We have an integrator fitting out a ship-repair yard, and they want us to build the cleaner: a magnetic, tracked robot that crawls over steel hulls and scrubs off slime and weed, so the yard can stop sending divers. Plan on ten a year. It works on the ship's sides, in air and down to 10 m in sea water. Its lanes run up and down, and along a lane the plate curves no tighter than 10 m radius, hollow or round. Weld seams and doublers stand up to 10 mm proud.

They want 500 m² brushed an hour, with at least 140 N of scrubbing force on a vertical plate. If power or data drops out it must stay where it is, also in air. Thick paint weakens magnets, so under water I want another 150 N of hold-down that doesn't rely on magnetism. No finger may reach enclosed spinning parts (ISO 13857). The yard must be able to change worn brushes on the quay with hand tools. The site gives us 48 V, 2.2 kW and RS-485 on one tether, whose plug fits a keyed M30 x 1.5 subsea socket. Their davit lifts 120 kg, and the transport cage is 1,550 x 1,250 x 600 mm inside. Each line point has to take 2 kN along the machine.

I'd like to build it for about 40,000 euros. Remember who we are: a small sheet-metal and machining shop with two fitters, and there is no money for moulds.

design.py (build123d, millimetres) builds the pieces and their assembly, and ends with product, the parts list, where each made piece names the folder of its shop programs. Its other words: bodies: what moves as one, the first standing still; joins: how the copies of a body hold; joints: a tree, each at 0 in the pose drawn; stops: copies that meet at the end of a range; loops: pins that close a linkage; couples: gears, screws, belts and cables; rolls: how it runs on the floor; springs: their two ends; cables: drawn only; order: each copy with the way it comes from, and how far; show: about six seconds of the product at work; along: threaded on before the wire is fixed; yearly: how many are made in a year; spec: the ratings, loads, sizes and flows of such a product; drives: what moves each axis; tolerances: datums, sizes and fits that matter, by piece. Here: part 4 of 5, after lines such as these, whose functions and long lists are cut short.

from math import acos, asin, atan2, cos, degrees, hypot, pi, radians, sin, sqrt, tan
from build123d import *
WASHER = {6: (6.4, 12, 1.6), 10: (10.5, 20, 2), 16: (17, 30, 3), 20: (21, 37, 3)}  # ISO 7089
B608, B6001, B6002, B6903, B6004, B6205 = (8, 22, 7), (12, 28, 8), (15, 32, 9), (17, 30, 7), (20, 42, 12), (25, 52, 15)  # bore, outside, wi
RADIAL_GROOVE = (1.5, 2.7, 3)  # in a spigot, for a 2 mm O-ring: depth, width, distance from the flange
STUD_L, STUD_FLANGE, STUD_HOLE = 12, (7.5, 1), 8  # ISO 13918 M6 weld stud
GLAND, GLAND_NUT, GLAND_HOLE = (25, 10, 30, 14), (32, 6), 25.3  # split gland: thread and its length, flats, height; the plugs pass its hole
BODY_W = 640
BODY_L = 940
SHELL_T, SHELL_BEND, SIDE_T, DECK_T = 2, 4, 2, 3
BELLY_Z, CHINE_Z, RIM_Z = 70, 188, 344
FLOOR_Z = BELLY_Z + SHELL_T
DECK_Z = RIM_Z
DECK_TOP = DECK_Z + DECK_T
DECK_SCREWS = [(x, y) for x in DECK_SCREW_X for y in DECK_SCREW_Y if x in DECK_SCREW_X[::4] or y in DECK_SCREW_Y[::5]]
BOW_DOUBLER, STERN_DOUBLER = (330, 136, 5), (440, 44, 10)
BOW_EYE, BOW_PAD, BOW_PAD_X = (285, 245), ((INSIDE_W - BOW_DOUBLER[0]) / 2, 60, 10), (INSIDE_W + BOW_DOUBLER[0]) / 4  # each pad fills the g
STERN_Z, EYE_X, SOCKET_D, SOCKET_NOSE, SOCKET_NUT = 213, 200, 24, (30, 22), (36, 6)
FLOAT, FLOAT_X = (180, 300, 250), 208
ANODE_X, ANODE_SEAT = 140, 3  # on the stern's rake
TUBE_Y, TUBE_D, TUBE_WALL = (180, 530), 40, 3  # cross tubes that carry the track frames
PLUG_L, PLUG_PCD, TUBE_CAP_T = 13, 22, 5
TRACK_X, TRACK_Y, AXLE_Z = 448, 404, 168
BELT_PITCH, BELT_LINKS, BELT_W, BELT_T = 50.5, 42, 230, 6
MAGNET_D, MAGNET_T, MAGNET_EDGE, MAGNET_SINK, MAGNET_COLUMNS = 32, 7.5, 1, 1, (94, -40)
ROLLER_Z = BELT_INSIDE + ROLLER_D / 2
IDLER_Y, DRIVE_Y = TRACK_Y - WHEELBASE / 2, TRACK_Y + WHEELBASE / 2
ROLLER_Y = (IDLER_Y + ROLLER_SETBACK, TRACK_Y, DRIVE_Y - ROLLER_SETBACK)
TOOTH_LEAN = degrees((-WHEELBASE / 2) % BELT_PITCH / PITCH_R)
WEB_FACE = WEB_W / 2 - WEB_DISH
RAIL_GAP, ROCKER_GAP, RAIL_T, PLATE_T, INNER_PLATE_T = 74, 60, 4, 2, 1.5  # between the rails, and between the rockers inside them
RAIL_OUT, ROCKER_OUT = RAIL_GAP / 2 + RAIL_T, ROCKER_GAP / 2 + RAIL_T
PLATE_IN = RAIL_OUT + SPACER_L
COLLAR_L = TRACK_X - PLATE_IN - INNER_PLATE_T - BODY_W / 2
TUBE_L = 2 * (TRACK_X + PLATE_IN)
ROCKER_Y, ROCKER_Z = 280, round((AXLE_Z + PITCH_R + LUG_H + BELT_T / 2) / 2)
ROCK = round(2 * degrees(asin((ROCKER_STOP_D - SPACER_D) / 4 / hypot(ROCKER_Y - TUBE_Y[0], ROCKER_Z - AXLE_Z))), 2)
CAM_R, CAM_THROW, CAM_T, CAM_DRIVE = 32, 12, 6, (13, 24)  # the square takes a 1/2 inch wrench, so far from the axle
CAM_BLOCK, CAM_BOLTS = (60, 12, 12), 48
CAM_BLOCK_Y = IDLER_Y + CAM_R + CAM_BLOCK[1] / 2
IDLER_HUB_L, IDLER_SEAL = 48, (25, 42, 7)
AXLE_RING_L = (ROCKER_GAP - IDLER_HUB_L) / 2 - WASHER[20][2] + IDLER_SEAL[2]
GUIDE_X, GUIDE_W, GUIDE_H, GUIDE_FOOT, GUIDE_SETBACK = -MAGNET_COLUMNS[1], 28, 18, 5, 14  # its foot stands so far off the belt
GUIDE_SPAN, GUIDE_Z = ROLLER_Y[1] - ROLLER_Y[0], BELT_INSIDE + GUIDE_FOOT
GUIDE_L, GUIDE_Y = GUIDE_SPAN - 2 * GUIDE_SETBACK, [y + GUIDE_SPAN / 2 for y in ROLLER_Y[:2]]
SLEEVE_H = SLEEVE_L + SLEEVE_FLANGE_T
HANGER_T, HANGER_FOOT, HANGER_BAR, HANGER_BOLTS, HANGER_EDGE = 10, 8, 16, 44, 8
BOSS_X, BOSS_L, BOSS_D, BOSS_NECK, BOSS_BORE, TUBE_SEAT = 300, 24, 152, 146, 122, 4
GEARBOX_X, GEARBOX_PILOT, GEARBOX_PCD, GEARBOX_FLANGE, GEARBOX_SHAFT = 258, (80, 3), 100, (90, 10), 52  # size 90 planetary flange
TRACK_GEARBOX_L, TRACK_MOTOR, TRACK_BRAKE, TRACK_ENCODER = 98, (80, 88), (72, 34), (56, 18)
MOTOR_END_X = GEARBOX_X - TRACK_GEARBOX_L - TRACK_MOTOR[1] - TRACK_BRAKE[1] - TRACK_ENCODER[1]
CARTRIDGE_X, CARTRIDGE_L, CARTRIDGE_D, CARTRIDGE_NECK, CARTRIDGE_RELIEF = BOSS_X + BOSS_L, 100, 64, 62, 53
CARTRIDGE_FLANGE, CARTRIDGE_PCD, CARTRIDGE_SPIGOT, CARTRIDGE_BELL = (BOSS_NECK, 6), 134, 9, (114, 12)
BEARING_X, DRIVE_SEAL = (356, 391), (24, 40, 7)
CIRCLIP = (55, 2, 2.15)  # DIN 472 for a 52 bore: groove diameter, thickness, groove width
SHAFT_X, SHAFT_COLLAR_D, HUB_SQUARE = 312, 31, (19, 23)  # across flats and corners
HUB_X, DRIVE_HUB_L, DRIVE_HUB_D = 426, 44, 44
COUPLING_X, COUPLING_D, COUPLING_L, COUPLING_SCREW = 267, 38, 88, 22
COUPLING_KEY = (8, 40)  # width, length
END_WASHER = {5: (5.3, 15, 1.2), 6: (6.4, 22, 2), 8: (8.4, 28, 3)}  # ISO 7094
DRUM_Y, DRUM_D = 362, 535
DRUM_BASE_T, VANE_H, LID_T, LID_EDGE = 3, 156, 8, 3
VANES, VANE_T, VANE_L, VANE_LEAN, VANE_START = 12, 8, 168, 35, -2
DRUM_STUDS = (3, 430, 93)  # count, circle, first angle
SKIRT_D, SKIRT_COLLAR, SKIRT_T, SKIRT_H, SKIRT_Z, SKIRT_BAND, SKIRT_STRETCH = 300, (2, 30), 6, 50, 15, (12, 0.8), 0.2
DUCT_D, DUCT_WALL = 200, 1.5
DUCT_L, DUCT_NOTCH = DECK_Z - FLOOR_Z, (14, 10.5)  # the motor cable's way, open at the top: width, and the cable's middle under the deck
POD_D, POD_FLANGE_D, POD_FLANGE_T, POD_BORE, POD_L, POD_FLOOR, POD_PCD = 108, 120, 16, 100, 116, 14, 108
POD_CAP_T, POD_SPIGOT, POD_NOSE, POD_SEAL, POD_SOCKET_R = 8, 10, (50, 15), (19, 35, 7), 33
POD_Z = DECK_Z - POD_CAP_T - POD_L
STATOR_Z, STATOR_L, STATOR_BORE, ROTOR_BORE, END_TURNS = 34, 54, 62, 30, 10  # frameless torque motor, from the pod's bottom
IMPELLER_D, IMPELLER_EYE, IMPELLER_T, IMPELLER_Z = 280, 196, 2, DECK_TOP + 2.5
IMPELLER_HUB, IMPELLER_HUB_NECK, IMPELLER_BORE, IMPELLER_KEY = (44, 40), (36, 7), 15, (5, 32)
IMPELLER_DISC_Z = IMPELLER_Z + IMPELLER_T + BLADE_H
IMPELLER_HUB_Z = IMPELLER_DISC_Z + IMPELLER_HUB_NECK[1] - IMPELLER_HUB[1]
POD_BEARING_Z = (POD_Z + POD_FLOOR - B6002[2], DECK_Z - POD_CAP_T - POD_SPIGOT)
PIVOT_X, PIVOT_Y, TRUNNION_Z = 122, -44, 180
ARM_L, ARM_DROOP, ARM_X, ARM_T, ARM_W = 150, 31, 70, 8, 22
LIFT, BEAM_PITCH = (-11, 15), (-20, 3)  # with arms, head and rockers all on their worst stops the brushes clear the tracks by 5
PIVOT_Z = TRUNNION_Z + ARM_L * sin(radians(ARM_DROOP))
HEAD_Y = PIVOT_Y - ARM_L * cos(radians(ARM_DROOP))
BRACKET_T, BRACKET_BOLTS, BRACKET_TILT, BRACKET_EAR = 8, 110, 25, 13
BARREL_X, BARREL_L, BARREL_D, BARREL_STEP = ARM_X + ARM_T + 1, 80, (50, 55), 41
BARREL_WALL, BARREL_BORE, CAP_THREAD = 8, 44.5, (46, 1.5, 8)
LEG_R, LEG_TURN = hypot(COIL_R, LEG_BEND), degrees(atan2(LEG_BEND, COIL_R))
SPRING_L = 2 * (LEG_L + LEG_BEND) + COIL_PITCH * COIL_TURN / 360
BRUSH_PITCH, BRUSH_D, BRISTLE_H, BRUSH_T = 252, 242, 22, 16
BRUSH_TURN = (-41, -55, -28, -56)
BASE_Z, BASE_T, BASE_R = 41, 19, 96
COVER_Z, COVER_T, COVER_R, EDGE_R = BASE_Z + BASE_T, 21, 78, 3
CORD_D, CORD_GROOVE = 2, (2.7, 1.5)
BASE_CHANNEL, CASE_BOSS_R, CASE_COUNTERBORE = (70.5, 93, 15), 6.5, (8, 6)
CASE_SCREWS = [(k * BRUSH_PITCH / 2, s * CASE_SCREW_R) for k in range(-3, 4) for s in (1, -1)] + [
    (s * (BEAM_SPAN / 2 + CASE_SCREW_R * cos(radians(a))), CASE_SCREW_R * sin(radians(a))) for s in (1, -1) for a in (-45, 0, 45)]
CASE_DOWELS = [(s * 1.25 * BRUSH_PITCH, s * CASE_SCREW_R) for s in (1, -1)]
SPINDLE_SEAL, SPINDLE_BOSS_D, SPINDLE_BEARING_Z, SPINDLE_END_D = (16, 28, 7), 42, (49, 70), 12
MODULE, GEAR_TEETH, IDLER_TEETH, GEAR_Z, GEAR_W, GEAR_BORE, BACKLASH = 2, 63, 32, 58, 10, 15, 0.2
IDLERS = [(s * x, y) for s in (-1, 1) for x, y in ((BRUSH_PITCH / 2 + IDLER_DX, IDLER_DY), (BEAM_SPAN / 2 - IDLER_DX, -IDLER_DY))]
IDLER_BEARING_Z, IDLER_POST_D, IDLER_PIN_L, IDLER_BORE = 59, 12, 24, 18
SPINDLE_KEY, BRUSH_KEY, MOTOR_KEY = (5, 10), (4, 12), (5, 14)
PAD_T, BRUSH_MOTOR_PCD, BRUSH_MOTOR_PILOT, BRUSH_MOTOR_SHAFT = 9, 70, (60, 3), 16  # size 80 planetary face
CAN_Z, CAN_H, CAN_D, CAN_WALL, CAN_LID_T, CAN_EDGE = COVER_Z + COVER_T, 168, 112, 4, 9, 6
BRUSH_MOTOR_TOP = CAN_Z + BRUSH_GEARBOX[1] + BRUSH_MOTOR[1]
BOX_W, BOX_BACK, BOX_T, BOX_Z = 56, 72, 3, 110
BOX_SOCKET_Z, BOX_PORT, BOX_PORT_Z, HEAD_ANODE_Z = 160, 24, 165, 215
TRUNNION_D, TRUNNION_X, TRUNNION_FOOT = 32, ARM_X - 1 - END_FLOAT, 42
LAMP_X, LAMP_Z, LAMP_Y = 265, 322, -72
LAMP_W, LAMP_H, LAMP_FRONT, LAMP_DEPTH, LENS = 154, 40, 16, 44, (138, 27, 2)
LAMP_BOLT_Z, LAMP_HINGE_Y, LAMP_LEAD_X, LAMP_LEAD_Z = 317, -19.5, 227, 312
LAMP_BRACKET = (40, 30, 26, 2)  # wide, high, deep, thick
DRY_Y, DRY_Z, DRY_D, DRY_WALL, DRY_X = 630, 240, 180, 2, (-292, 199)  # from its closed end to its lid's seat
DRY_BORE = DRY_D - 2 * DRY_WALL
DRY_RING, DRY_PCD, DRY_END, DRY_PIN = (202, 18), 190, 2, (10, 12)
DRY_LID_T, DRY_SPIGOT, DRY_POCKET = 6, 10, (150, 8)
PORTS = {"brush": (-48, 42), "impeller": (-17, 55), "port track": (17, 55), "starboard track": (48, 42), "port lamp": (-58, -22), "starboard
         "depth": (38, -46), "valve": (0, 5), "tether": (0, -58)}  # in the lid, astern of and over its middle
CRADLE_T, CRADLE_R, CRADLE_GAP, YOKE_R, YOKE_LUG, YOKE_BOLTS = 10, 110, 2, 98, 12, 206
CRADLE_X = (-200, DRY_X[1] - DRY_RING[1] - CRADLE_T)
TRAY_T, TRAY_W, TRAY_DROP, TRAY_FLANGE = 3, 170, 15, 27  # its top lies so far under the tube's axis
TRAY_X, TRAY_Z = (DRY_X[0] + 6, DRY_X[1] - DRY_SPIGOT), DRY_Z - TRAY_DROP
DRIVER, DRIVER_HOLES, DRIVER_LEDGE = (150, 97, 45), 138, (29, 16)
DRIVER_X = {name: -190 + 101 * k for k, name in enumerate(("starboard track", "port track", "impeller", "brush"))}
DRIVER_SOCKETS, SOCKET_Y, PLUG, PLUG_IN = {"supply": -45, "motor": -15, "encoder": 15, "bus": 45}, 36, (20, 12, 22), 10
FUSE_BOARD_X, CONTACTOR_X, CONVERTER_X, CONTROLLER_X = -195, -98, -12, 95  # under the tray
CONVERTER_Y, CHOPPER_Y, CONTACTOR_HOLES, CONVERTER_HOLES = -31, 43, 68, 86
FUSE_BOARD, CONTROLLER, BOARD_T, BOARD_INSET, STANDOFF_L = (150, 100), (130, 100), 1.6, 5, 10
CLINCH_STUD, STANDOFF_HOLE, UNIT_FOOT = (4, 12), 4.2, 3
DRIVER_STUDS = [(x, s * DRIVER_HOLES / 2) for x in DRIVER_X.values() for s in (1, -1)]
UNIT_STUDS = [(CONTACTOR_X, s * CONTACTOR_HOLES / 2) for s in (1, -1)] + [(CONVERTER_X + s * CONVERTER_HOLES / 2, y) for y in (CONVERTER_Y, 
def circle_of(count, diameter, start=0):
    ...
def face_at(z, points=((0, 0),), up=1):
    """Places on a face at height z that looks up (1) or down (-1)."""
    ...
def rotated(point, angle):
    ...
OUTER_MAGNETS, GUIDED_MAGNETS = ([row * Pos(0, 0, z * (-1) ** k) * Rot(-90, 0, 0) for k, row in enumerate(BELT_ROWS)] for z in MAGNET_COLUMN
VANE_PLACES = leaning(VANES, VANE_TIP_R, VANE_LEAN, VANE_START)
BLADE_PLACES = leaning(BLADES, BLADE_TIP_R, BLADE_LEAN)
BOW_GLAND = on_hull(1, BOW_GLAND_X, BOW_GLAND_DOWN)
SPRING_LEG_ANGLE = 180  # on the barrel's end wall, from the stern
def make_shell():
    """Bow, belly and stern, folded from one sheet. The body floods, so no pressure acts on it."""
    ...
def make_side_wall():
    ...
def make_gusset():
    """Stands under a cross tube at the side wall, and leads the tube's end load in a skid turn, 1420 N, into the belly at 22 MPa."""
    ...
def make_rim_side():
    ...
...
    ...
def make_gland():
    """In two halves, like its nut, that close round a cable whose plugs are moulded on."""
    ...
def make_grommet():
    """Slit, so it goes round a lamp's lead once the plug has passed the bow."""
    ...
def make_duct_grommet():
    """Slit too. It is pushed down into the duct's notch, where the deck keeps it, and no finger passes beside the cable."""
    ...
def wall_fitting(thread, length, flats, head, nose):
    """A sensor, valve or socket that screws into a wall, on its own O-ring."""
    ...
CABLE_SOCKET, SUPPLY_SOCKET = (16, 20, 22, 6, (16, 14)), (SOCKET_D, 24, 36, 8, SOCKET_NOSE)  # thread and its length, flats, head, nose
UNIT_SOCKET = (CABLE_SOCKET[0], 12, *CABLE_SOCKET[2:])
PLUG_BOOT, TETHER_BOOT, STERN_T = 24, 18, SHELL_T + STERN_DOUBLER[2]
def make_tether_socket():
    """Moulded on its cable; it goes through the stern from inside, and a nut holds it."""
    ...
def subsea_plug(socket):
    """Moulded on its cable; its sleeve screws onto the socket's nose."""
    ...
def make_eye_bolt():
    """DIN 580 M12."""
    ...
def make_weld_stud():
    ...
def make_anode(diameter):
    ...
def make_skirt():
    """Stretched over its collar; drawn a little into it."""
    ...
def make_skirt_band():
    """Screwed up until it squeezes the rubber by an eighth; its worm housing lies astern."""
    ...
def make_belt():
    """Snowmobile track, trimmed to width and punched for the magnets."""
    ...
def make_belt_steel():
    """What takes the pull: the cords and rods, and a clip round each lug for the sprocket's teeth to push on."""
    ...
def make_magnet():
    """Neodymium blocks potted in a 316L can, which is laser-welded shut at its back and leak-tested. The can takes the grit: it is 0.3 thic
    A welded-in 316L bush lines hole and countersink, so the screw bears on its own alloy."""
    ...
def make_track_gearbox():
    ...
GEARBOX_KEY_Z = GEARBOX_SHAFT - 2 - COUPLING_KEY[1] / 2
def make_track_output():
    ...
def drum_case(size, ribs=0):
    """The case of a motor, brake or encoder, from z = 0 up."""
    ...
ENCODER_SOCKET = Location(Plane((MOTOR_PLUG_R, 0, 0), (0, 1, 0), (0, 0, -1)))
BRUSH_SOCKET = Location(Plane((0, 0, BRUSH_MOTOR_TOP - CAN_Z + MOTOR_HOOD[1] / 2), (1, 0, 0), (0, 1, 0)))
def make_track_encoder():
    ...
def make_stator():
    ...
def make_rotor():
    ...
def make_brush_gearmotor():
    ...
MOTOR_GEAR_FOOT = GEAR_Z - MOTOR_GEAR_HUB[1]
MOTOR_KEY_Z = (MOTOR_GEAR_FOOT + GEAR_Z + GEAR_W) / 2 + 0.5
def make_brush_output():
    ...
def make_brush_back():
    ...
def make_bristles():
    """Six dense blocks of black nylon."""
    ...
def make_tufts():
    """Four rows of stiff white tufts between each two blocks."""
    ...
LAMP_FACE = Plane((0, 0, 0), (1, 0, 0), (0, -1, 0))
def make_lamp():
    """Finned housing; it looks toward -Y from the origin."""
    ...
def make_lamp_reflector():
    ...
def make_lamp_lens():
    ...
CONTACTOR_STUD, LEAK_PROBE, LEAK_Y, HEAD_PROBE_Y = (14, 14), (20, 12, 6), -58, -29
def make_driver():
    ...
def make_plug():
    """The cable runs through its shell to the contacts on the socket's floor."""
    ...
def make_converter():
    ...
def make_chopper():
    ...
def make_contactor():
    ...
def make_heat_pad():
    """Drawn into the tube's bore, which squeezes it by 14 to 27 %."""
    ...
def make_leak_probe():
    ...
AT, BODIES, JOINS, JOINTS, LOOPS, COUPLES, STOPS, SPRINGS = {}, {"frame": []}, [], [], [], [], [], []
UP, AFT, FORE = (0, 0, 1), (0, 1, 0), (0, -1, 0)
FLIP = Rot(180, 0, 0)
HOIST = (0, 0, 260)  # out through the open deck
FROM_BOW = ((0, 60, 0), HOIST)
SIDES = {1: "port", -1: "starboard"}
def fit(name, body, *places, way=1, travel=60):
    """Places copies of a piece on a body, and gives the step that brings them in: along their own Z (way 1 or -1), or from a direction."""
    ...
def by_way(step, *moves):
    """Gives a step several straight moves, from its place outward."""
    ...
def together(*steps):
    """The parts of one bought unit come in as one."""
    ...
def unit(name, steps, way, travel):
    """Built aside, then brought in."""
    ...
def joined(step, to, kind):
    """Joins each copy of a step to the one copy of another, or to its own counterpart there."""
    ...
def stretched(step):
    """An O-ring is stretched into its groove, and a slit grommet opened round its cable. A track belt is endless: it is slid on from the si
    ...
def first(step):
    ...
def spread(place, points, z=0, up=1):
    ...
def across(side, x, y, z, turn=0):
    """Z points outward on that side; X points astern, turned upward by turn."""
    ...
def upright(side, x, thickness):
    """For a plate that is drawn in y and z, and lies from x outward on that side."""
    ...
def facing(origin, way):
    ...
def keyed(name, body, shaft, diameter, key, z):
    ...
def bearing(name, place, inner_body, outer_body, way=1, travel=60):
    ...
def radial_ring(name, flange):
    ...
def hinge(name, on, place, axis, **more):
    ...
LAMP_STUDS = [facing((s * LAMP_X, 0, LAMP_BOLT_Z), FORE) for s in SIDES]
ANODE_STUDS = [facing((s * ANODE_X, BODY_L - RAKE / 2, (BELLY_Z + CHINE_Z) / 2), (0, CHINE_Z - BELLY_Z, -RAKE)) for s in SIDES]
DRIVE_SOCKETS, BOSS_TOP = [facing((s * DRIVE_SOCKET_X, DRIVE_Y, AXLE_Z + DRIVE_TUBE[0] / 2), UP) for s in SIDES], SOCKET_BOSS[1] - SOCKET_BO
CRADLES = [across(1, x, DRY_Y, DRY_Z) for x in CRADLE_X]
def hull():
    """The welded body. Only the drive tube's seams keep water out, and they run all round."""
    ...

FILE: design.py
def track_drive(s):
    """Cartridge and gearmotor are bolted together on the bench, plugged to the socket's pigtail at the drive tube's mouth, and pushed in from outside."""
    body, out, back = SIDES[s] + " drive", (s, 0, 0), (-s, 0, 0)
    still, turning = (lambda x: across(s, x, DRIVE_Y, AXLE_Z)), (lambda x: across(s, x, DRIVE_Y, AXLE_Z, 90 - TOOTH_LEAN))
    hinge(body, "frame", still(TRACK_X), (1, 0, 0))
    shaft, cartridge = fit("Drive shaft", body, turning(SHAFT_X)), fit("Cartridge", "frame", still(CARTRIDGE_X))
    spindle = [shaft]
    for x, way in zip(BEARING_X, (-1, 1)):
        inner, _, both = bearing("Bearing 6205", still(x), body, "frame", way, 100)
        joined(inner, shaft, "press")
        spindle.append(both)
    spindle.append(joined(keyed("Coupling key", body, turning(SHAFT_X), *SHAFT_KEY), shaft, "press"))
    seals = [joined(fit("Drive seal", "frame", still(CARTRIDGE_X + CARTRIDGE_L - k * DRIVE_SEAL[2]), travel=80), cartridge, "press") for k in (2, 1)]
    clip = joined(fit("Circlip", "frame", still(CARTRIDGE_X + CLIP_Z - CIRCLIP[1]), way=-1), cartridge, "snap")
    x, cases = GEARBOX_X - TRACK_GEARBOX_L, []
    for name, size in (("Track motor", TRACK_MOTOR), ("Track brake", TRACK_BRAKE), ("Track encoder", TRACK_ENCODER)):
        case = across(s, x, DRIVE_Y, AXLE_Z, 90) * FLIP
        cases.append(fit(name, "frame", case))
        x -= size[1]
    gearbox, output = fit("Track gearbox", "frame", still(GEARBOX_X)), fit("Track output", body, turning(GEARBOX_X))
    motor = [together(gearbox, output, *cases), joined(keyed("Coupling key", body, turning(GEARBOX_X), B6205[0], COUPLING_KEY, GEARBOX_KEY_Z), output, "press"),
             fit("Coupling", body, turning(COUPLING_X)),
             fit("Set screw", body, turning(COUPLING_X) * Location(Plane((0, B6205[0] / 2 + 8, COUPLING_SCREW), z_dir=(0, 1, 0))), travel=20)]
    motor.append(joined(fit("Motor plug", "frame", case * ENCODER_SOCKET * Pos(0, 0, -PLUG_IN), travel=12), cases[-1], "press"))
    if s > 0:
        motor.append(joined(fit("Leak probe", "frame", still(MOTOR_END_X) * FLIP), cases[-1], "glue"))
    drive = [cartridge, *unit(SIDES[s] + " shaft", spindle, back, 220), clip, *seals, radial_ring("Cartridge O-ring", still(CARTRIDGE_X)), *unit(SIDES[s] + " gearmotor", motor, back, 110),
             fit("Flange screw", "frame", *spread(still(GEARBOX_X), GEARBOX_SCREWS, -GEARBOX_FLANGE[1], -1))]
    return [*unit(SIDES[s] + " drive unit", drive, out, CARTRIDGE_X), fit("Boss screw", "frame", *spread(still(CARTRIDGE_X), CARTRIDGE_SCREWS, CARTRIDGE_FLANGE[1]))]


def wheel(body, place):
    """A sprocket, bolted to its hub."""
    return [fit("Sprocket", body, place), fit("Washer M6", body, *spread(place, SPROCKET_SCREWS, WEB_FACE)),
            fit("Sprocket screw", body, *spread(place, SPROCKET_SCREWS, WEB_FACE + WASHER[6][2]))]


def track_belt(s):
    """All magnets are screwed on at the bench, where both ends of each screw can be held."""
    loop = Location(Plane((s * TRACK_X, TRACK_Y, 0), (0, s, 0), (s, 0, 0)))
    bands = fit("Track belt", "frame", loop), fit("Track clip chain", "frame", loop)
    steps = [together(*bands)]
    for magnets, nuts, screw in ((GUIDED_MAGNETS, {"Guide button": 0, "Sleeve nut": BUTTON_SEAT[1]}, "Button screw"), (OUTER_MAGNETS, {"Magnet nut": 0}, "Magnet screw")):
        runs = {}
        for p in magnets:
            runs.setdefault(tuple(round(v, 4) + 0 for v in Plane(p).z_dir), []).append(loop * p)
        for run in runs.values():
            steps += [*[fit(nut, "frame", *[p * Pos(0, 0, -BELT_T / 2 - z) * FLIP for p in run], travel=25) for nut, z in nuts.items()],
                      fit("Magnet", "frame", *[p * Pos(0, 0, BELT_T / 2) for p in run], travel=20),
                      fit(screw, "frame", *[p * Pos(0, 0, BELT_T / 2 + MAGNET_T - MAGNET_SINK) for p in run], travel=30)]
    return bands, steps


def track_frame(s):
    """The track is built on the bench and slid onto the cross tubes and the drive shaft; a cap on each tube clamps the stack."""
    name, out, below = SIDES[s], (s, 0, 0), (0, 0, -1)
    drive, idler, rocker, link = (f"{name} {part}" for part in ("drive", "idler", "rocker", "rear guides"))
    on_tubes = lambda piece, x: fit(piece, "frame", *[across(s, x, y, AXLE_Z) for y in TUBE_Y], travel=240)
    beside = lambda k, x, y, z: Location(Plane((s * (TRACK_X + k * x), y, z), UP, (s * k, 0, 0)))
    cheek = lambda k, gap: upright(s, TRACK_X + k * (gap + RAIL_T) / 2 - RAIL_T / 2, RAIL_T)
    both = lambda piece, body, x, y, z=ROLLER_Z: [fit(piece, body, beside(k, x, y, z), travel=32) for k in (1, -1)]
    hanger_at = lambda piece, body, y: fit(piece, body, facing((s * TRACK_X, y + HANGER_T / 2, 0), FORE), way=below, travel=170)
    hanger_screws = lambda body, x, screws, k: fit("Block screw", body, *[beside(k, x, *at) for at in screws])

    def rocker_side(k):
        plate, face = fit("Rocker", rocker, cheek(k, ROCKER_GAP)), beside(k, ROCKER_OUT, CAM_BLOCK_Y, AXLE_Z)
        steps = [plate, joined(fit("Rocker bush", rocker, beside(k, ROCKER_OUT, ROCKER_Y, ROCKER_Z)), plate, "press"), fit("Cam block", rocker, face),
                 fit("Block screw", rocker, *spread(face, [(v * CAM_BOLTS / 2, 0) for v in (1, -1)], -RAIL_T, -1))]
        return unit(f"{name} {'outer' if k > 0 else 'inner'} rocker", steps, out, 160)

    steps = [on_tubes("Collar", BODY_W / 2), fit("Inner plate", "frame", across(s, BODY_W / 2 + COLLAR_L, 0, AXLE_Z), travel=240), on_tubes("Spacer", TRACK_X - PLATE_IN)]
    pin, stern = across(s, TRACK_X, ROCKER_Y, ROCKER_Z), across(s, TRACK_X, DRIVE_Y, AXLE_Z, 90 - TOOTH_LEAN)
    bow, still = across(s, TRACK_X, IDLER_Y, AXLE_Z, 90 + TOOTH_LEAN), across(s, TRACK_X, IDLER_Y, AXLE_Z, 90 - 90 * s)
    axles = [across(s, TRACK_X, y, ROLLER_Z) for y in ROLLER_Y]
    hinge(rocker, "frame", pin, (1, 0, 0), range=[-ROCK, ROCK], holds_by="load")
    hinge(link, "frame", axles[2], (1, 0, 0))
    hinge(idler, rocker, bow, (1, 0, 0))
    LOOPS.append({"between": [link, rocker], "type": "slot", "at": list(axles[1].position), "axis": [1, 0, 0], "along": list(AFT)})
    driven, idling, (bands, studded) = wheel(drive, stern), wheel(idler, bow), track_belt(s)
    COUPLES.extend({"follows": idler, "drive": drive, "between": [first(idling[0]), first(driven[0])], "belt": first(band)} for band in bands)
    swing = [*rocker_side(-1), hanger_at("Rocker hanger", rocker, GUIDE_Y[0]), hanger_screws(rocker, ROCKER_OUT, ROCKER_SCREWS, -1), *rocker_side(1), hanger_screws(rocker, ROCKER_OUT, ROCKER_SCREWS, 1)]
    spacers = on_tubes("Rail spacer", TRACK_X - RAIL_GAP / 2)
    STOPS.extend({"joint": rocker, "at": angle, "between": [first(swing[0]["steps"][0]), first(spacers)]} for angle in (-ROCK, ROCK))
    track = [fit("Rail", "frame", cheek(-1, RAIL_GAP)), hanger_at("Hanger", "frame", GUIDE_Y[1]), hanger_screws("frame", RAIL_OUT, HANGER_SCREWS, -1),
             *unit(name + " sprocket", [fit("Drive hub", drive, stern), *driven], out, 60), fit("Rocker pin", "frame", pin), *unit(rocker, swing, out, 120), spacers,
             fit("Rail", "frame", cheek(1, RAIL_GAP), way=out), hanger_screws("frame", RAIL_OUT, HANGER_SCREWS, 1),
             *both("End washer M8", "frame", RAIL_OUT, ROCKER_Y, ROCKER_Z), *both("Axle screw", "frame", RAIL_OUT + END_WASHER[8][2], ROCKER_Y, ROCKER_Z)]
    for k, (place, body) in enumerate(zip(axles, (rocker, rocker, "frame")), 1):
        roller = f"{name} roller {k}"
        hinge(roller, body, place, (1, 0, 0))
        pair = [fit("Roller", roller, place), fit("Roller axle", body, place, travel=80)]
        COUPLES.append({"follows": roller, "drive": drive, "between": [first(pair[0]), first(driven[0])], "belt": first(bands[0])})
        track += unit(roller, pair, below, 70)
    front, middle, rear = ROLLER_Y
    guides = lambda body, y, turn: [fit("Guide", body, Pos(s * TRACK_X + k * GUIDE_X, y, GUIDE_Z) * Rot(0, 0, k * turn), way=(k, 0, 0)) for k in (1, -1)]
    track += [*guides(rocker, GUIDE_Y[0], 90), *both("Axle sleeve", rocker, ROCKER_OUT, front), *both("Front roller screw", rocker, ROCKER_OUT + SLEEVE_H, front),
              *both("Hanger sleeve", rocker, ROCKER_OUT, GUIDE_Y[0]), *both("Guide screw", rocker, ROCKER_OUT + SLEEVE_H, GUIDE_Y[0]), *both("Axle sleeve", rocker, ROCKER_OUT, middle),
              fit("Axle sleeve", "frame", *[beside(k, RAIL_GAP / 2, rear, ROLLER_Z) * FLIP for k in (1, -1)], way=below), *guides(link, GUIDE_Y[1], -90),
              *both("Hanger sleeve", "frame", RAIL_OUT, GUIDE_Y[1]), *both("Guide screw", "frame", RAIL_OUT + SLEEVE_H, GUIDE_Y[1])]
    for body, y in ((rocker, middle), ("frame", rear)):
        track += [*both("Axle sleeve", body, RAIL_OUT, y), *both("Roller screw", body, RAIL_OUT + SLEEVE_H, y)]
    hub, ends, seat = fit("Idler hub", idler, bow), (still * FLIP, still), IDLER_SEAT + B6004[2]
    parts = [hub, fit("Axle ring", rocker, still * Pos(0, 0, -IDLER_SEAT))]
    for k, end in enumerate(ends, 1):
        _, outer, rings = bearing("Bearing 6004", end * Pos(0, 0, IDLER_SEAT), rocker, idler)
        joined(outer, hub, "press")
        sealed = [fit("Axle ring", rocker, end * Pos(0, 0, seat)), stretched(fit("Axle O-ring", rocker, end * Pos(0, 0, seat + AXLE_RING_L / 2)))]
        parts += [rings, joined(fit("Idler seal", idler, end * Pos(0, 0, seat)), hub, "press"), *unit(f"{name} axle ring {k}", sealed, tuple(Plane(end).z_dir), 30)]
    washers = [fit("Washer M20", rocker, end * Pos(0, 0, seat + AXLE_RING_L)) for end in ends]
    # Without its axle the idler lies 30 mm back. The belt is slid on whole and slack, and drawn round by hand until its buttons have run into the guides' mouths.
    track += [*unit(name + " idler wheel", [*parts, *idling, *washers], FORE, 200), {"group": name + " belt", "steps": studded}, stretched({"put": [f"@{name} belt"]})]
    cams = [[fit("Idler cam", rocker, still * Pos(0, 0, z), way=way), fit("End washer M8", rocker, end * Pos(0, 0, ROCKER_OUT + CAM_T)),
             fit("Axle screw", rocker, end * Pos(0, 0, ROCKER_OUT + CAM_T + END_WASHER[8][2]))] for end, z, way in zip(ends, (-ROCKER_OUT - CAM_T, ROCKER_OUT), (-1, 1))]
    track += [*unit(name + " idler axle", [fit("Idler axle", rocker, still), *cams[0]], (-s, 0, 0), 160), *cams[1]]
    steps += [*unit(name + " track", track, out, BELT_W + 20), fit("End washer M8", drive, stern * Pos(0, 0, DRIVE_HUB_L / 2), travel=120),
              fit("Shaft screw", drive, stern * Pos(0, 0, DRIVE_HUB_L / 2 + END_WASHER[8][2]), travel=120), on_tubes("Spacer", TRACK_X + RAIL_OUT), on_tubes("Tube cap", TUBE_L / 2)]
    plate = across(s, TUBE_L / 2 + TUBE_CAP_T, 0, AXLE_Z)
    return steps + [fit("Countersunk screw M5", "frame", *spread(plate, [(y + u, v) for y in TUBE_Y for u, v in PLUG_SCREWS])), fit("Outer plate", "frame", plate),
                    fit("Countersunk screw M4", "frame", *spread(plate, PLATE_SCREWS, PLATE_T))]


def stud_nuts(studs, grip, body="frame"):
    return [fit(name, body, *[p * Pos(0, 0, grip + up) for p in studs], travel=15) for name, up in (("Washer M6", 0), ("Locknut M6", WASHER[6][2]))]

def fittings():
    """What passes through the bow, the stern and the drive tube, or hangs on the shell's studs."""
    stern = lambda x: facing((x, BODY_L, STERN_Z), AFT)
    skirt, band = fit("Skirt", "frame", Pos(0, DRUM_Y, SKIRT_Z), way=-1), fit("Skirt band", "frame", Pos(0, DRUM_Y, BELLY_Z - (SKIRT_COLLAR[1] + SKIRT_BAND[0]) / 2), way=-1)
    seats, over_tube = [p * Pos(0, 0, BOSS_TOP) for p in DRIVE_SOCKETS], ((0, 0, 20), (0, -80, 0), HOIST)
    steps = [by_way(fit("Tether socket", "frame", stern(0) * Pos(0, 0, -STERN_T)), (0, -44, 0), (0, -130, 78), (0, -150, 0), HOIST), fit("Socket nut", "frame", stern(0)), fit("Eye bolt", "frame", *[stern(s * EYE_X) for s in SIDES]),
             fit("Eye bolt", "frame", *[facing((s * BOW_EYE[0], 0, BOW_EYE[1]), FORE) for s in SIDES]),
             stretched(fit("Duct grommet", "frame", facing((0, DRUM_Y + DUCT_D / 2 - 1, DECK_Z - DUCT_NOTCH[1]), AFT))),
             fit("Anode", "frame", *ANODE_STUDS), *stud_nuts(ANODE_STUDS, ANODE_SEAT), joined(skirt, {"put": ["Skirt collar-1"]}, "press"), joined(band, skirt, "clamp"),
             *[by_way(fit(name, "frame", *seats), *over_tube) for name in ("Unit socket", "Cable plug")],
             fit("Bow gland", "frame", Location(BOW_GLAND)), fit("Gland nut", "frame", Location(BOW_GLAND) * Pos(0, 0, -SHELL_T) * FLIP, travel=20)]
    for s, stud in zip(SIDES, LAMP_STUDS):
        seat, lamp = Pos(s * LAMP_X, 0, LAMP_BOLT_Z) * Rot(0, 0, 180), Pos(s * LAMP_X, LAMP_Y, LAMP_Z)
        pin = across(s, LAMP_X, LAMP_HINGE_Y, LAMP_BOLT_Z)
        housing, face = fit("Lamp", "frame", lamp, way=FORE), lamp * Location(LAMP_FACE)
        steps += [stretched(fit("Grommet", "frame", facing((s * LAMP_LEAD_X, 0, LAMP_LEAD_Z), FORE))),
                  fit("Lamp bracket", "frame", seat, way=FORE), *stud_nuts([stud], LAMP_BRACKET[3]),
                  together(housing, fit("Lamp reflector", "frame", face * Pos(0, 0, -LENS[2])), joined(fit("Lamp lens", "frame", face), housing, "glue")),
                  fit("Lamp bolt", "frame", pin * Pos(0, 0, LAMP_BRACKET[0] / 2)), fit("Locknut M6", "frame", pin * Pos(0, 0, -LAMP_BRACKET[0] / 2) * FLIP, travel=12)]
    return steps


def electrics():
    """The dry tube is built and vacuum-tested on the bench. With the deck off, seven plugs and four screws free it again."""
    seat, top = across(1, DRY_X[1], DRY_Y, DRY_Z), Pos(0, DRY_Y, TRAY_Z)
    under, port = lambda x, y, depth=0: top * Pos(x, y, -TRAY_T - depth) * FLIP, lambda name: seat * Pos(*PORTS[name], DRY_LID_T)
    plate, leads = fit("Control tray", "frame", top), [name for name in PORTS if name not in ("depth", "valve", "tether")]
    drivers = [top * Pos(x, 0) * Rot(0, 0, 90) for x in DRIVER_X.values()]
    tray = [plate, joined(fit("Clinch stud", "frame", *spread(top, DRIVER_STUDS, -TRAY_T), way=-1), plate, "press"),
            *[joined(fit(name, "frame", *spread(top, places, 0, -1), way=-1), plate, "press") for name, places in (("Clinch stud", UNIT_STUDS), ("Standoff", STANDOFFS))],
            *[together(fit("Motor driver", "frame", at), fit("Plug", "frame", *[at * Pos(x, SOCKET_Y, DRIVER_LEDGE[1] - PLUG_IN) for x in DRIVER_SOCKETS.values()])) for at in drivers],
            fit("Locknut M4", "frame", *spread(top, DRIVER_STUDS, UNIT_FOOT)),
            fit("Contactor", "frame", under(CONTACTOR_X, 0) * Rot(0, 0, 90)), fit("Converter", "frame", under(CONVERTER_X, CONVERTER_Y)), fit("Brake chopper", "frame", under(CONVERTER_X, CHOPPER_Y)),
            fit("Locknut M4", "frame", *[under(*at, UNIT_FOOT) for at in UNIT_STUDS]), joined(fit("Leak probe", "frame", under(CONTACTOR_X, LEAK_Y)), plate, "glue"),
            *[fit(name, "frame", under(x, 0, STANDOFF_L - TRAY_T) * Rot(0, 0, -90)) for name, x in (("Fuse board", FUSE_BOARD_X), ("Controller", CONTROLLER_X))],
            fit("Board screw", "frame", *spread(top, STANDOFFS, -STANDOFF_L - BOARD_T, -1)),
            *[joined(fit("Heat pad", "frame", facing((WING_X, DRY_Y + k * TRAY_W / 2, DRY_Z), (0, k, 0))), plate, "glue") for k in (1, -1)]]
    lid = [fit("Dry lid", "frame", seat), fit("Cable socket", "frame", *map(port, leads)), fit("Supply socket", "frame", port("tether")), fit("Depth sensor", "frame", port("depth")),
           fit("Relief valve", "frame", port("valve")), radial_ring("Lid O-ring", seat), *unit("control tray", tray, (-1, 0, 0), 60),
           fit("Unit screw", "frame", *spread(seat, TRAY_SCREWS, -DRY_SPIGOT - TRAY_T, -1), travel=15)]
    closed = across(1, DRY_X[0], DRY_Y, DRY_Z)
    housing = fit("Dry tube", "frame", closed)
    steps = unit("dry tube", [housing, joined(fit("Dry end", "frame", closed, way=-1), housing, "weld"), joined(fit("Dry ring", "frame", seat * Pos(0, 0, -DRY_RING[1])), housing, "weld"),
                              *unit("electrics", lid, (1, 0, 0), 520), fit("Countersunk screw M4", "frame", *spread(seat, DRY_SCREWS, DRY_LID_T))], UP, 260)
    steps += [joined(fit("Yoke", "frame", *CRADLES, way=UP, travel=160), housing, "clamp"),
              fit("Yoke screw", "frame", *[Pos(x + CRADLE_T / 2, DRY_Y + s * YOKE_BOLTS / 2, DRY_Z + CRADLE_GAP / 2 + YOKE_LUG) for x in CRADLE_X for s in (1, -1)], travel=140)]
    steps += [by_way(fit("Supply plug" if name == "tether" else "Cable plug", "frame", port(name)), (30, 0, 0), HOIST) for name in sorted(["tether", *leads], key=lambda n: PORTS[n][1])]
    return steps + [joined(fit("Float", "frame", *[Pos(s * FLOAT_X, sum(TUBE_Y) / 2, FLOOR_Z) for s in SIDES], travel=300), {"put": ["Shell-1"]}, "glue")]


def pivot(s):
    """The arm is hung on the thread; a key on the shaft's tip winds the spring to the lower stop, 8.9 N m, and the arm is pushed home over the dog."""
    name, flange = SIDES[s], Location(Plane((s * PIVOT_X, 0, PIVOT_Z), (s, 0, 0), FORE))
    still, turned_at = across(s, BARREL_X, PIVOT_Y, PIVOT_Z), across(s, ARM_X, PIVOT_Y, PIVOT_Z, ARM_ANGLE)
    bracket, barrel = fit("Pivot bracket", "frame", flange), fit("Barrel", "frame", still, way=FORE)
    spring = fit("Left-hand spring" if s > 0 else "Right-hand spring", "frame", still * Pos(0, 0, 1), travel=90)
    shaft, arm = fit("Pivot shaft", "arms", turned_at, travel=110), fit("Arm", "arms", upright(s, ARM_X, ARM_T) * Pos(PIVOT_Y, PIVOT_Z) * Rot(0, 0, ARM_ANGLE), way=-s, travel=30)
    tips = [list((still * Pos(*rotated((LEG_R, 0), angle), z)).position) for angle, z in ((SPRING_LEG_ANGLE, 1), (s * ARM_ANGLE, 1 + SPRING_L))]
    SPRINGS.append({"copy": first(spring), "from": ["frame", tips[0]], "to": ["arms", tips[1]]})
    STOPS.extend({"joint": "arms", "at": angle, "between": [first(arm), first(barrel)]} for angle in LIFT)
    steps = unit(name + " pivot", [bracket, joined(barrel, bracket, "weld"),
                                   joined(fit("Pivot bush", "frame", still * Pos(0, 0, BARREL_WALL), travel=90), barrel, "press"), spring, shaft,
                                   fit("Barrel cap", "frame", still * Pos(0, 0, BARREL_L)), arm,
                                   fit("Washer M10", "arms", turned_at * FLIP), fit("Locknut M10", "arms", turned_at * FLIP * Pos(0, 0, WASHER[10][2]))], FORE, 60)
    inside = -SHELL_T - BOW_DOUBLER[2]
    return steps + [by_way(fit("Washer M10", "frame", *spread(flange, BRACKET_HOLES, inside, -1)), *FROM_BOW),
                    by_way(fit("Pivot bolt", "frame", *spread(flange, BRACKET_HOLES, inside - WASHER[10][2], -1)), *FROM_BOW),
                    fit("Washer M10", "frame", *spread(flange, BRACKET_HOLES, BRACKET_T), travel=20), fit("Dome nut", "frame", *spread(flange, BRACKET_HOLES, BRACKET_T + WASHER[10][2]), travel=20)]


def deck():
    """The drum comes off by its three nuts, and bares the impeller; deck and motor lift off as one, by screws from above."""
    level = lambda z: Pos(0, DRUM_Y, z)
    hinge("impeller", "frame", level(DECK_Z), UP)
    plate = fit("Deck", "frame", Pos(0, 0, DECK_Z))
    studs = spread(level(DECK_TOP), circle_of(*DRUM_STUDS))
    steps = [plate, joined(fit("Weld stud", "frame", *studs), plate, "weld")]
    pod, cap, axis = fit("Pod", "frame", level(POD_Z)), fit("Pod cap", "frame", level(DECK_Z)), level(POD_BEARING_Z[0])
    shaft = fit("Impeller shaft", "impeller", axis)
    lower, upper = bearing("Bearing 6002", axis, "impeller", "frame", -1), bearing("Bearing 6004", level(POD_BEARING_Z[1]), "impeller", "frame", -1)
    joined(lower[0], shaft, "press"), joined(upper[0], shaft, "press"), joined(upper[1], cap, "press")
    rotor = joined(fit("Impeller rotor", "impeller", level(POD_Z + STATOR_Z), travel=220), shaft, "glue")
    seals = [joined(fit("Pod seal", "frame", level(DECK_Z + POD_NOSE[1] - k * POD_SEAL[2]), travel=90), cap, "press") for k in (2, 1)]
    ring = radial_ring("Pod O-ring", level(DECK_Z - POD_CAP_T))
    # The upper bearing is pressed into the cap first; a sleeve through the seals' seat then presses its inner ring onto the shaft. The lower bearing floats.
    spindle = [shaft, rotor, lower[2], *unit("pod cap", [cap, upper[2], ring], UP, 130), *seals]
    steps += unit("impeller motor", [pod, *[fit(name, "frame", level(POD_Z) * Pos(0, POD_SOCKET_R) * FLIP) for name in ("Unit socket", "Cable plug")],
                                     joined(fit("Impeller stator", "frame", level(POD_Z + STATOR_Z), travel=120), pod, "glue"),
                                     *unit("rotor", spindle, UP, 130), fit("Countersunk screw M4", "frame", *spread(level(DECK_Z), POD_SCREWS))], (0, 0, -1), 160)
    steps += [fit("Washer M6", "frame", *spread(level(DECK_TOP), SPIDER_SCREWS)), fit("Cap screw M6", "frame", *spread(level(DECK_TOP), SPIDER_SCREWS, WASHER[6][2])),
              joined(keyed("Impeller key", "impeller", axis, IMPELLER_BORE, IMPELLER_KEY, IMPELLER_KEY_Z), shaft, "press")]
    disc = fit("Impeller disc", "impeller", level(IMPELLER_DISC_Z))
    blades = fit("Blade", "impeller", *[level(IMPELLER_Z + IMPELLER_T) * p * Rot(90, 0, 0) * Pos(0, 0, -IMPELLER_T / 2) for p in BLADE_PLACES], way=(0, 0, -1))
    shroud, top = fit("Impeller shroud", "impeller", level(IMPELLER_Z), way=-1), level(IMPELLER_HUB_Z + IMPELLER_HUB[1])
    steps += unit("impeller wheel", [disc, joined(fit("Impeller hub", "impeller", level(IMPELLER_HUB_Z), way=-1), disc, "weld"), joined(joined(blades, disc, "weld"), shroud, "weld"), shroud], UP, 130)
    steps += [fit("End washer M6", "impeller", top), fit("Cap screw M6", "impeller", top * Pos(0, 0, END_WASHER[6][2]))]
    base, lid = fit("Drum base", "frame", level(DECK_TOP)), fit("Drum lid", "frame", level(DECK_TOP + DRUM_BASE_T + VANE_H))
    vanes = fit("Vane", "frame", *[level(DECK_TOP + DRUM_BASE_T) * p * Rot(90, 0, 0) * Pos(0, 0, -VANE_T / 2) for p in VANE_PLACES], way=UP)
    guard = fit("Guard", "frame", level(DECK_TOP + DRUM_BASE_T), travel=180)
    drum = unit("drum", [base, *[joined(joined(step, base, "glue"), lid, "glue") for step in (vanes, guard)], lid], UP, 160)
    for k, stud in enumerate(studs):
        bay = (*rotated((200, 0), DRUM_STUDS[2] + 360 * k / DRUM_STUDS[0] + VANE_LEAN), 0)
        drum += [by_way(step, (0, 0, STUD_L), bay) for step in stud_nuts([stud], DRUM_BASE_T)]
    return [*unit("deck", steps, UP, 200), fit("Deck screw", "frame", *face_at(DECK_TOP, DECK_SCREWS)), *drum]


def meshing(driver, turn, teeth, driven, own_teeth):
    """The turn at which a gear's teeth lie in the gaps of the gear that drives it."""
    line = degrees(atan2(driven[1] - driver[1], driven[0] - driver[0]))
    return line + 180 + 180 / own_teeth - (turn - line) * teeth / own_teeth


def brush_head():
    level = lambda z, at=(0, 0), turn=0: Pos(at[0], HEAD_Y + at[1], z) * Rot(0, 0, turn)
    hinge("brush motor", "head", level(GEAR_Z), UP)
    base, cover, can = fit("Beam base", "head", level(BASE_Z)), fit("Beam cover", "head", level(COVER_Z)), fit("Can", "head", level(CAN_Z))
    output, motor_gear = fit("Brush output", "brush motor", level(0)), fit("Motor gear", "brush motor", level(GEAR_Z), way=-1)
    steps, brushes = [base], []
    for s, spindles, idlers, turns in ((-1, SPINDLES[1::-1], IDLERS[:2], BRUSH_TURN[1::-1]), (1, SPINDLES[2:], IDLERS[2:], BRUSH_TURN[2:])):
        last = ("brush motor", first(motor_gear), (0, 0), 0, GEAR_TEETH)
        for label, at in zip(("inner brush", "idler gear 1", "idler gear 2", "outer brush"), (spindles[0], *idlers, spindles[1])):
            body, teeth = f"{SIDES[s]} {label}", GEAR_TEETH if at in spindles else IDLER_TEETH
            turn = meshing(last[2], last[3], last[4], at, teeth)
            if at in spindles:
                turn += 360 / teeth * round((turns[spindles.index(at)] - turn) * teeth / 360)
            here = lambda z: level(z, at, turn)
            hinge(body, "head", here(GEAR_Z), UP)
            if at in idlers:
                pin = joined(fit("Idler pin", "head", here(IDLER_BEARING_Z - PIN_IN_POST)), base, "press")
                gear, (inner, outer, both) = fit("Idler gear", body, here(GEAR_Z)), bearing("Bearing 608", here(IDLER_BEARING_Z), "head", body, -1)
                joined(outer, gear, "press"), joined(inner, pin, "press")
                steps += [pin, *unit(body, [gear, both], UP, 40)]
            else:
                spindle, gear = fit("Spindle", body, here(0)), fit("Spindle gear", body, here(GEAR_Z))
                lower, upper = bearing("Bearing 6903", here(SPINDLE_BEARING_Z[0]), body, "head", -1), bearing("Bearing 6001", here(SPINDLE_BEARING_Z[1]), body, "head")
                joined(lower[0], spindle, "press"), joined(upper[0], spindle, "press")
                steps += unit(body, [spindle, joined(keyed("Spindle key", body, here(0), *SPINDLE_KEYS[1]), spindle, "press"), joined(gear, spindle, "press"), lower[2], upper[2]], UP, 60)
                brushes += [joined(fit("Spindle seal", "head", here(BASE_Z + SPINDLE_SEAL[2]) * FLIP), base, "press"), joined(keyed("Brush key", body, here(0), *SPINDLE_KEYS[0]), spindle, "press"),
                            fit("Brush hub", body, here(HUB_FOOT), way=-1), fit("End washer M5", body, here(HUB_FOOT) * FLIP), fit("Cap screw M5", body, here(HUB_FOOT - END_WASHER[5][2]) * FLIP),
                            together(*[fit(name, body, here(BRISTLE_H), way=-1) for name in ("Brush back", "Bristles", "Tufts")]),
                            fit("Washer M6", body, *spread(here(BRISTLE_H), BRUSH_SCREWS, 0, -1)), fit("Cap screw M6", body, *spread(here(BRISTLE_H), BRUSH_SCREWS, -WASHER[6][2], -1))]
            COUPLES.append({"follows": body, "drive": last[0], "ratio": -last[4] / teeth, "between": [first(gear), last[1]]})
            last = (body, first(gear), at, turn, teeth)
    box, boss = fit("Cable box", "head", level(BOX_Z + BOX_T), way=AFT), facing((0, HEAD_Y + BOX_BACK, BOX_SOCKET_Z), AFT)
    eyes, stud = [across(s, TRUNNION_X, HEAD_Y, TRUNNION_Z) for s in SIDES], facing((0, HEAD_Y + BOX_BACK, HEAD_ANODE_Z), AFT)
    trunnions = [joined(fit("Trunnion", "head", eye), can, "weld") for eye in eyes]
    # The box is on the dry side, so its floor and the lid are welded all round, to the can and to the box.
    ends = [joined(joined(step, can, "weld"), box, "weld") for step in (fit("Box floor", "head", level(BOX_Z), way=AFT), fit("Can lid", "head", level(CAN_Z + CAN_H)))]
    housing = [can, *trunnions, joined(box, can, "weld"), joined(fit("Socket boss", "head", boss), box, "weld"), *ends, joined(fit("Weld stud", "head", stud), box, "weld"),
               *[joined(fit("Beam bush", "head", eye), trunnion, "press") for eye, trunnion in zip(eyes, trunnions)],
               *[fit(name, "head", boss * Pos(0, 0, BOSS_TOP)) for name in ("Unit socket", "Cable plug")], fit("Head anode", "head", stud), *stud_nuts([stud], ANODE_SEAT, "head")]
    STOPS.extend({"joint": "head", "at": angle, "between": [f"Trunnion-{k}", f"Arm-{k}"]} for k in (1, 2) for angle in BEAM_PITCH)
    pad, gearmotor = level(CAN_Z - PAD_T), fit("Brush gearmotor", "head", level(CAN_Z))
    top = [cover, together(gearmotor, output), joined(fit("Leak probe", "head", level(BRUSH_MOTOR_TOP, (0, HEAD_PROBE_Y))), gearmotor, "glue"),
           joined(fit("Motor plug", "head", level(CAN_Z) * BRUSH_SOCKET * Pos(0, 0, -PLUG_IN), travel=12), gearmotor, "press"),
           fit("Countersunk screw M6", "head", *spread(pad, BRUSH_MOTOR_SCREWS, 0, -1)), fit("Can O-ring", "head", level(CAN_Z - CORD_GROOVE[1] / 2), travel=180),
           *unit("can", housing, UP, 180), fit("Countersunk screw M4", "head", *spread(pad, CAN_SCREWS, 0, -1)),
           joined(keyed("Motor key", "brush motor", level(0), BRUSH_MOTOR_SHAFT, MOTOR_KEY, MOTOR_KEY_Z), output, "press"), motor_gear,
           fit("End washer M5", "brush motor", level(MOTOR_GEAR_FOOT) * FLIP), fit("Cap screw M5", "brush motor", level(MOTOR_GEAR_FOOT - END_WASHER[5][2]) * FLIP)]
    steps += [joined(fit("Case dowel", "head", *spread(level(COVER_Z - CASE_DOWEL_IN), CASE_DOWELS)), base, "press"), fit("Case cord", "head", level(COVER_Z - CORD_GROOVE[1] / 2)),
              *unit("cover", top, UP, 50), fit("Case screw", "head", *spread(level(BASE_Z), CASE_SCREWS, CASE_COUNTERBORE[1], -1)), *brushes]
    pins = [fit(name, "arms", across(s, ARM_X + ARM_T + out, HEAD_Y, TRUNNION_Z), travel=40) for s in SIDES for name, out in (("Washer M16", 0), ("Beam pin", BEAM_PIN_NECK))]
    return unit("brush head", steps, FORE, 200) + pins


# Both axes are passive. The brushes follow the hull from 23 mm below the tracks' plane to 36 above it; the arms go below 0 only where the hull curves away.
# The head's stop acts against the arms, so it is set for their lowest position: over a step the brushes ride nose up.
hinge("arms", "frame", Pos(0, PIVOT_Y, PIVOT_Z), (-1, 0, 0), range=list(LIFT))
hinge("head", "arms", Pos(0, HEAD_Y, TRUNNION_Z), (1, 0, 0), range=list(BEAM_PITCH), holds_by="load")
ORDER = [*hull(), *fittings(), *track_drive(1), *track_drive(-1), *pivot(1), *pivot(-1), *electrics(), *track_frame(1), *track_frame(-1), *deck(), *brush_head()]


def copies(piece, name):
    return [place * piece for place in AT[name]]


if __name__ == "__main__":
    assembly = Compound(children=[
        *copies(make_shell(), "Shell"),  # Shell
        *copies(make_side_wall(), "Side wall"),  # Side wall
        *copies(make_gusset(), "Gusset"),  # Gusset
        *copies(make_bow_doubler(), "Bow doubler"),  # Bow doubler
        *copies(make_bow_pad(), "Bow pad"),  # Bow pad
        *copies(make_stern_doubler(), "Stern doubler"),  # Stern doubler
        *copies(make_deck(), "Deck"),  # Deck
        *copies(make_rim_side(), "Rim side"),  # Rim side
        *copies(make_rim_end(), "Rim end"),  # Rim end
        *copies(make_cross_tube(), "Cross tube"),  # Cross tube
        *copies(make_tube_plug(), "Tube plug"),  # Tube plug
        *copies(make_drive_boss(), "Drive boss"),  # Drive boss
        *copies(make_drive_tube(), "Drive tube"),  # Drive tube
        *copies(make_cradle(), "Cradle"),  # Cradle
        *copies(make_yoke(), "Yoke"),  # Yoke
        *copies(make_dry_tube(), "Dry tube"),  # Dry tube
        *copies(make_dry_end(), "Dry end"),  # Dry end
        *copies(make_dry_ring(), "Dry ring"),  # Dry ring
        *copies(make_dry_lid(), "Dry lid"),  # Dry lid
        *copies(make_float(), "Float"),  # Float
        *copies(make_duct(), "Duct"),  # Duct
        *copies(make_skirt_collar(), "Skirt collar"),  # Skirt collar
        *copies(make_socket_boss(), "Socket boss"),  # Socket boss
        *copies(make_pod(), "Pod"),  # Pod
        *copies(make_pod_cap(), "Pod cap"),  # Pod cap
        *copies(make_impeller_shaft(), "Impeller shaft"),  # Impeller shaft
        *copies(make_impeller_hub(), "Impeller hub"),  # Impeller hub
        *copies(make_impeller_disc(), "Impeller disc"),  # Impeller disc
        *copies(make_impeller_shroud(), "Impeller shroud"),  # Impeller shroud
        *copies(make_blade(), "Blade"),  # Blade
        *copies(make_guard(), "Guard"),  # Guard
        *copies(make_drum_base(), "Drum base"),  # Drum base
        *copies(make_vane(), "Vane"),  # Vane
        *copies(make_drum_lid(), "Drum lid"),  # Drum lid
        *copies(make_rail(), "Rail"),  # Rail
        *copies(make_rocker(), "Rocker"),  # Rocker
        *copies(make_rocker_bush(), "Rocker bush"),  # Rocker bush
        *copies(make_rocker_pin(), "Rocker pin"),  # Rocker pin
        *copies(make_inner_plate(), "Inner plate"),  # Inner plate
        *copies(make_outer_plate(), "Outer plate"),  # Outer plate
        *copies(make_spacer(), "Spacer"),  # Spacer
        *copies(make_rail_spacer(), "Rail spacer"),  # Rail spacer
        *copies(make_collar(), "Collar"),  # Collar
        *copies(make_tube_cap(), "Tube cap"),  # Tube cap
        *copies(make_hanger(), "Hanger"),  # Hanger
        *copies(make_rocker_hanger(), "Rocker hanger"),  # Rocker hanger
        *copies(make_guide(), "Guide"),  # Guide
        *copies(make_guide_button(), "Guide button"),  # Guide button
        *copies(make_axle_sleeve(), "Axle sleeve"),  # Axle sleeve
        *copies(make_hanger_sleeve(), "Hanger sleeve"),  # Hanger sleeve
        *copies(make_drive_hub(), "Drive hub"),  # Drive hub
        *copies(make_idler_hub(), "Idler hub"),  # Idler hub
        *copies(make_idler_cam(), "Idler cam"),  # Idler cam
        *copies(make_cam_block(), "Cam block"),  # Cam block
        *copies(make_cartridge(), "Cartridge"),  # Cartridge

        *copies(make_sprocket(), "Sprocket"),  # Sprocket
        *copies(make_roller(), "Roller"),  # Roller
        *copies(make_idler_axle(), "Idler axle"),  # Idler axle
        *copies(make_axle_ring(), "Axle ring"),  # Axle ring
        *copies(make_roller_axle(), "Roller axle"),  # Roller axle
        *copies(make_beam_pin(), "Beam pin"),  # Beam pin
        *copies(make_drive_shaft(), "Drive shaft"),  # Drive shaft
        *copies(make_coupling(), "Coupling"),  # Coupling
        *copies(make_pivot_shaft(), "Pivot shaft"),  # Pivot shaft
        *copies(make_spindle(), "Spindle"),  # Spindle
        *copies(make_pivot_bracket(), "Pivot bracket"),  # Pivot bracket
        *copies(make_barrel(), "Barrel"),  # Barrel
        *copies(make_barrel_cap(), "Barrel cap"),  # Barrel cap
        *copies(make_left_hand_spring(), "Left-hand spring"),  # Left-hand spring
        *copies(make_right_hand_spring(), "Right-hand spring"),  # Right-hand spring
        *copies(make_arm(), "Arm"),  # Arm
        *copies(make_beam_base(), "Beam base"),  # Beam base
        *copies(make_beam_cover(), "Beam cover"),  # Beam cover
        *copies(make_can(), "Can"),  # Can
        *copies(make_can_lid(), "Can lid"),  # Can lid
        *copies(make_trunnion(), "Trunnion"),  # Trunnion
        *copies(make_cable_box(), "Cable box"),  # Cable box
        *copies(make_box_floor(), "Box floor"),  # Box floor
        *copies(make_brush_hub(), "Brush hub"),  # Brush hub
        *copies(make_spindle_gear(), "Spindle gear"),  # Spindle gear
        *copies(make_motor_gear(), "Motor gear"),  # Motor gear
        *copies(make_idler_gear(), "Idler gear"),  # Idler gear
        *copies(make_lamp_bracket(), "Lamp bracket"),  # Lamp bracket
        *copies(make_control_tray(), "Control tray"),  # Control tray
        *copies(make_fuse_board(), "Fuse board"),  # Fuse board
        *copies(make_controller(), "Controller"),  # Controller
        *copies(make_belt(), "Track belt"),  # Track belt
        *copies(make_belt_steel(), "Track clip chain"),  # Track clip chain
        *copies(make_magnet(), "Magnet"),  # Magnet
        *copies(countersunk_screw(5, 20), "Magnet screw"),  # Magnet screw
        *copies(countersunk_screw(5, 16), "Button screw"),  # Button screw
        *copies(make_sleeve_nut(), "Sleeve nut"),  # Sleeve nut
        *copies(flange_nut(), "Magnet nut"),  # Magnet nut
        *copies(make_track_gearbox(), "Track gearbox"),  # Track gearbox
        *copies(make_track_output(), "Track output"),  # Track output
        *copies(drum_case(TRACK_MOTOR, 5), "Track motor"),  # Track motor
        *copies(drum_case(TRACK_BRAKE), "Track brake"),  # Track brake
        *copies(make_track_encoder(), "Track encoder"),  # Track encoder
        *copies(make_stator(), "Impeller stator"),  # Impeller stator
        *copies(make_rotor(), "Impeller rotor"),  # Impeller rotor
        *copies(make_brush_gearmotor(), "Brush gearmotor"),  # Brush gearmotor
        *copies(make_brush_output(), "Brush output"),  # Brush output
        *copies(make_brush_back(), "Brush back"),  # Brush back
        *copies(make_bristles(), "Bristles"),  # Bristles
        *copies(make_tufts(), "Tufts"),  # Tufts
        *copies(make_lamp(), "Lamp"),  # Lamp
        *copies(make_lamp_reflector(), "Lamp reflector"),  # Lamp reflector
        *copies(make_lamp_lens(), "Lamp lens"),  # Lamp lens
        *copies(make_driver(), "Motor driver"),  # Motor driver
        *copies(make_plug(), "Plug"),  # Plug
        *copies(make_plug(), "Motor plug"),  # Motor plug
        *copies(make_heat_pad(), "Heat pad"),  # Heat pad
        *copies(make_converter(), "Converter"),  # Converter
        *copies(make_chopper(), "Brake chopper"),  # Brake chopper
        *copies(make_contactor(), "Contactor"),  # Contactor
        *copies(make_leak_probe(), "Leak probe"),  # Leak probe
        *copies(make_tether_socket(), "Tether socket"),  # Tether socket
        *copies(plain_nut(SOCKET_NOSE[0], *SOCKET_NUT), "Socket nut"),  # Socket nut
        *copies(wall_fitting(*SUPPLY_SOCKET), "Supply socket"),  # Supply socket
        *copies(subsea_plug(SUPPLY_SOCKET), "Supply plug"),  # Supply plug
        *copies(wall_fitting(*CABLE_SOCKET), "Cable socket"),  # Cable socket
        *copies(wall_fitting(*UNIT_SOCKET), "Unit socket"),  # Unit socket
        *copies(subsea_plug(CABLE_SOCKET), "Cable plug"),  # Cable plug
        *copies(wall_fitting(16, 20, 22, 6, (18, 8)), "Depth sensor"),  # Depth sensor
        *copies(wall_fitting(16, 20, 22, 6, (18, 10)), "Relief valve"),  # Relief valve
        *copies(make_skirt(), "Skirt"),  # Skirt
        *copies(make_skirt_band(), "Skirt band"),  # Skirt band
        *copies(make_weld_stud(), "Weld stud"),  # Weld stud
        *copies(make_gland(), "Bow gland"),  # Bow gland
        *copies(make_grommet(), "Grommet"),  # Grommet
        *copies(make_duct_grommet(), "Duct grommet"),  # Duct grommet
        *copies(plain_nut(GLAND[0], *GLAND_NUT), "Gland nut"),  # Gland nut
        *copies(make_eye_bolt(), "Eye bolt"),  # Eye bolt
        *copies(make_anode(64), "Anode"),  # Anode
        *copies(make_anode(40), "Head anode"),  # Head anode
        *copies(inner_ring(B6205), "Bearing 6205 inner ring"),  # Bearing 6205 inner ring
        *copies(outer_ring(B6205), "Bearing 6205 outer ring"),  # Bearing 6205 outer ring
        *copies(inner_ring(B6004), "Bearing 6004 inner ring"),  # Bearing 6004 inner ring
        *copies(outer_ring(B6004), "Bearing 6004 outer ring"),  # Bearing 6004 outer ring
        *copies(inner_ring(B6002), "Bearing 6002 inner ring"),  # Bearing 6002 inner ring
        *copies(outer_ring(B6002), "Bearing 6002 outer ring"),  # Bearing 6002 outer ring
        *copies(inner_ring(B6903), "Bearing 6903 inner ring"),  # Bearing 6903 inner ring
        *copies(outer_ring(B6903), "Bearing 6903 outer ring"),  # Bearing 6903 outer ring
        *copies(inner_ring(B6001), "Bearing 6001 inner ring"),  # Bearing 6001 inner ring
        *copies(outer_ring(B6001), "Bearing 6001 outer ring"),  # Bearing 6001 outer ring
        *copies(inner_ring(B608), "Bearing 608 inner ring"),  # Bearing 608 inner ring
        *copies(outer_ring(B608), "Bearing 608 outer ring"),  # Bearing 608 outer ring
        *copies(lip_seal(DRIVE_SEAL), "Drive seal"),  # Drive seal
        *copies(lip_seal(IDLER_SEAL), "Idler seal"),  # Idler seal
        *copies(lip_seal(POD_SEAL), "Pod seal"),  # Pod seal
        *copies(lip_seal(SPINDLE_SEAL), "Spindle seal"),  # Spindle seal
        *copies(o_ring(BOSS_BORE - 2 * RADIAL_GROOVE[0]), "Cartridge O-ring"),  # Cartridge O-ring
        *copies(o_ring(POD_BORE - 2 * RADIAL_GROOVE[0]), "Pod O-ring"),  # Pod O-ring
        *copies(o_ring(DRY_BORE - 2 * RADIAL_GROOVE[0]), "Lid O-ring"),  # Lid O-ring
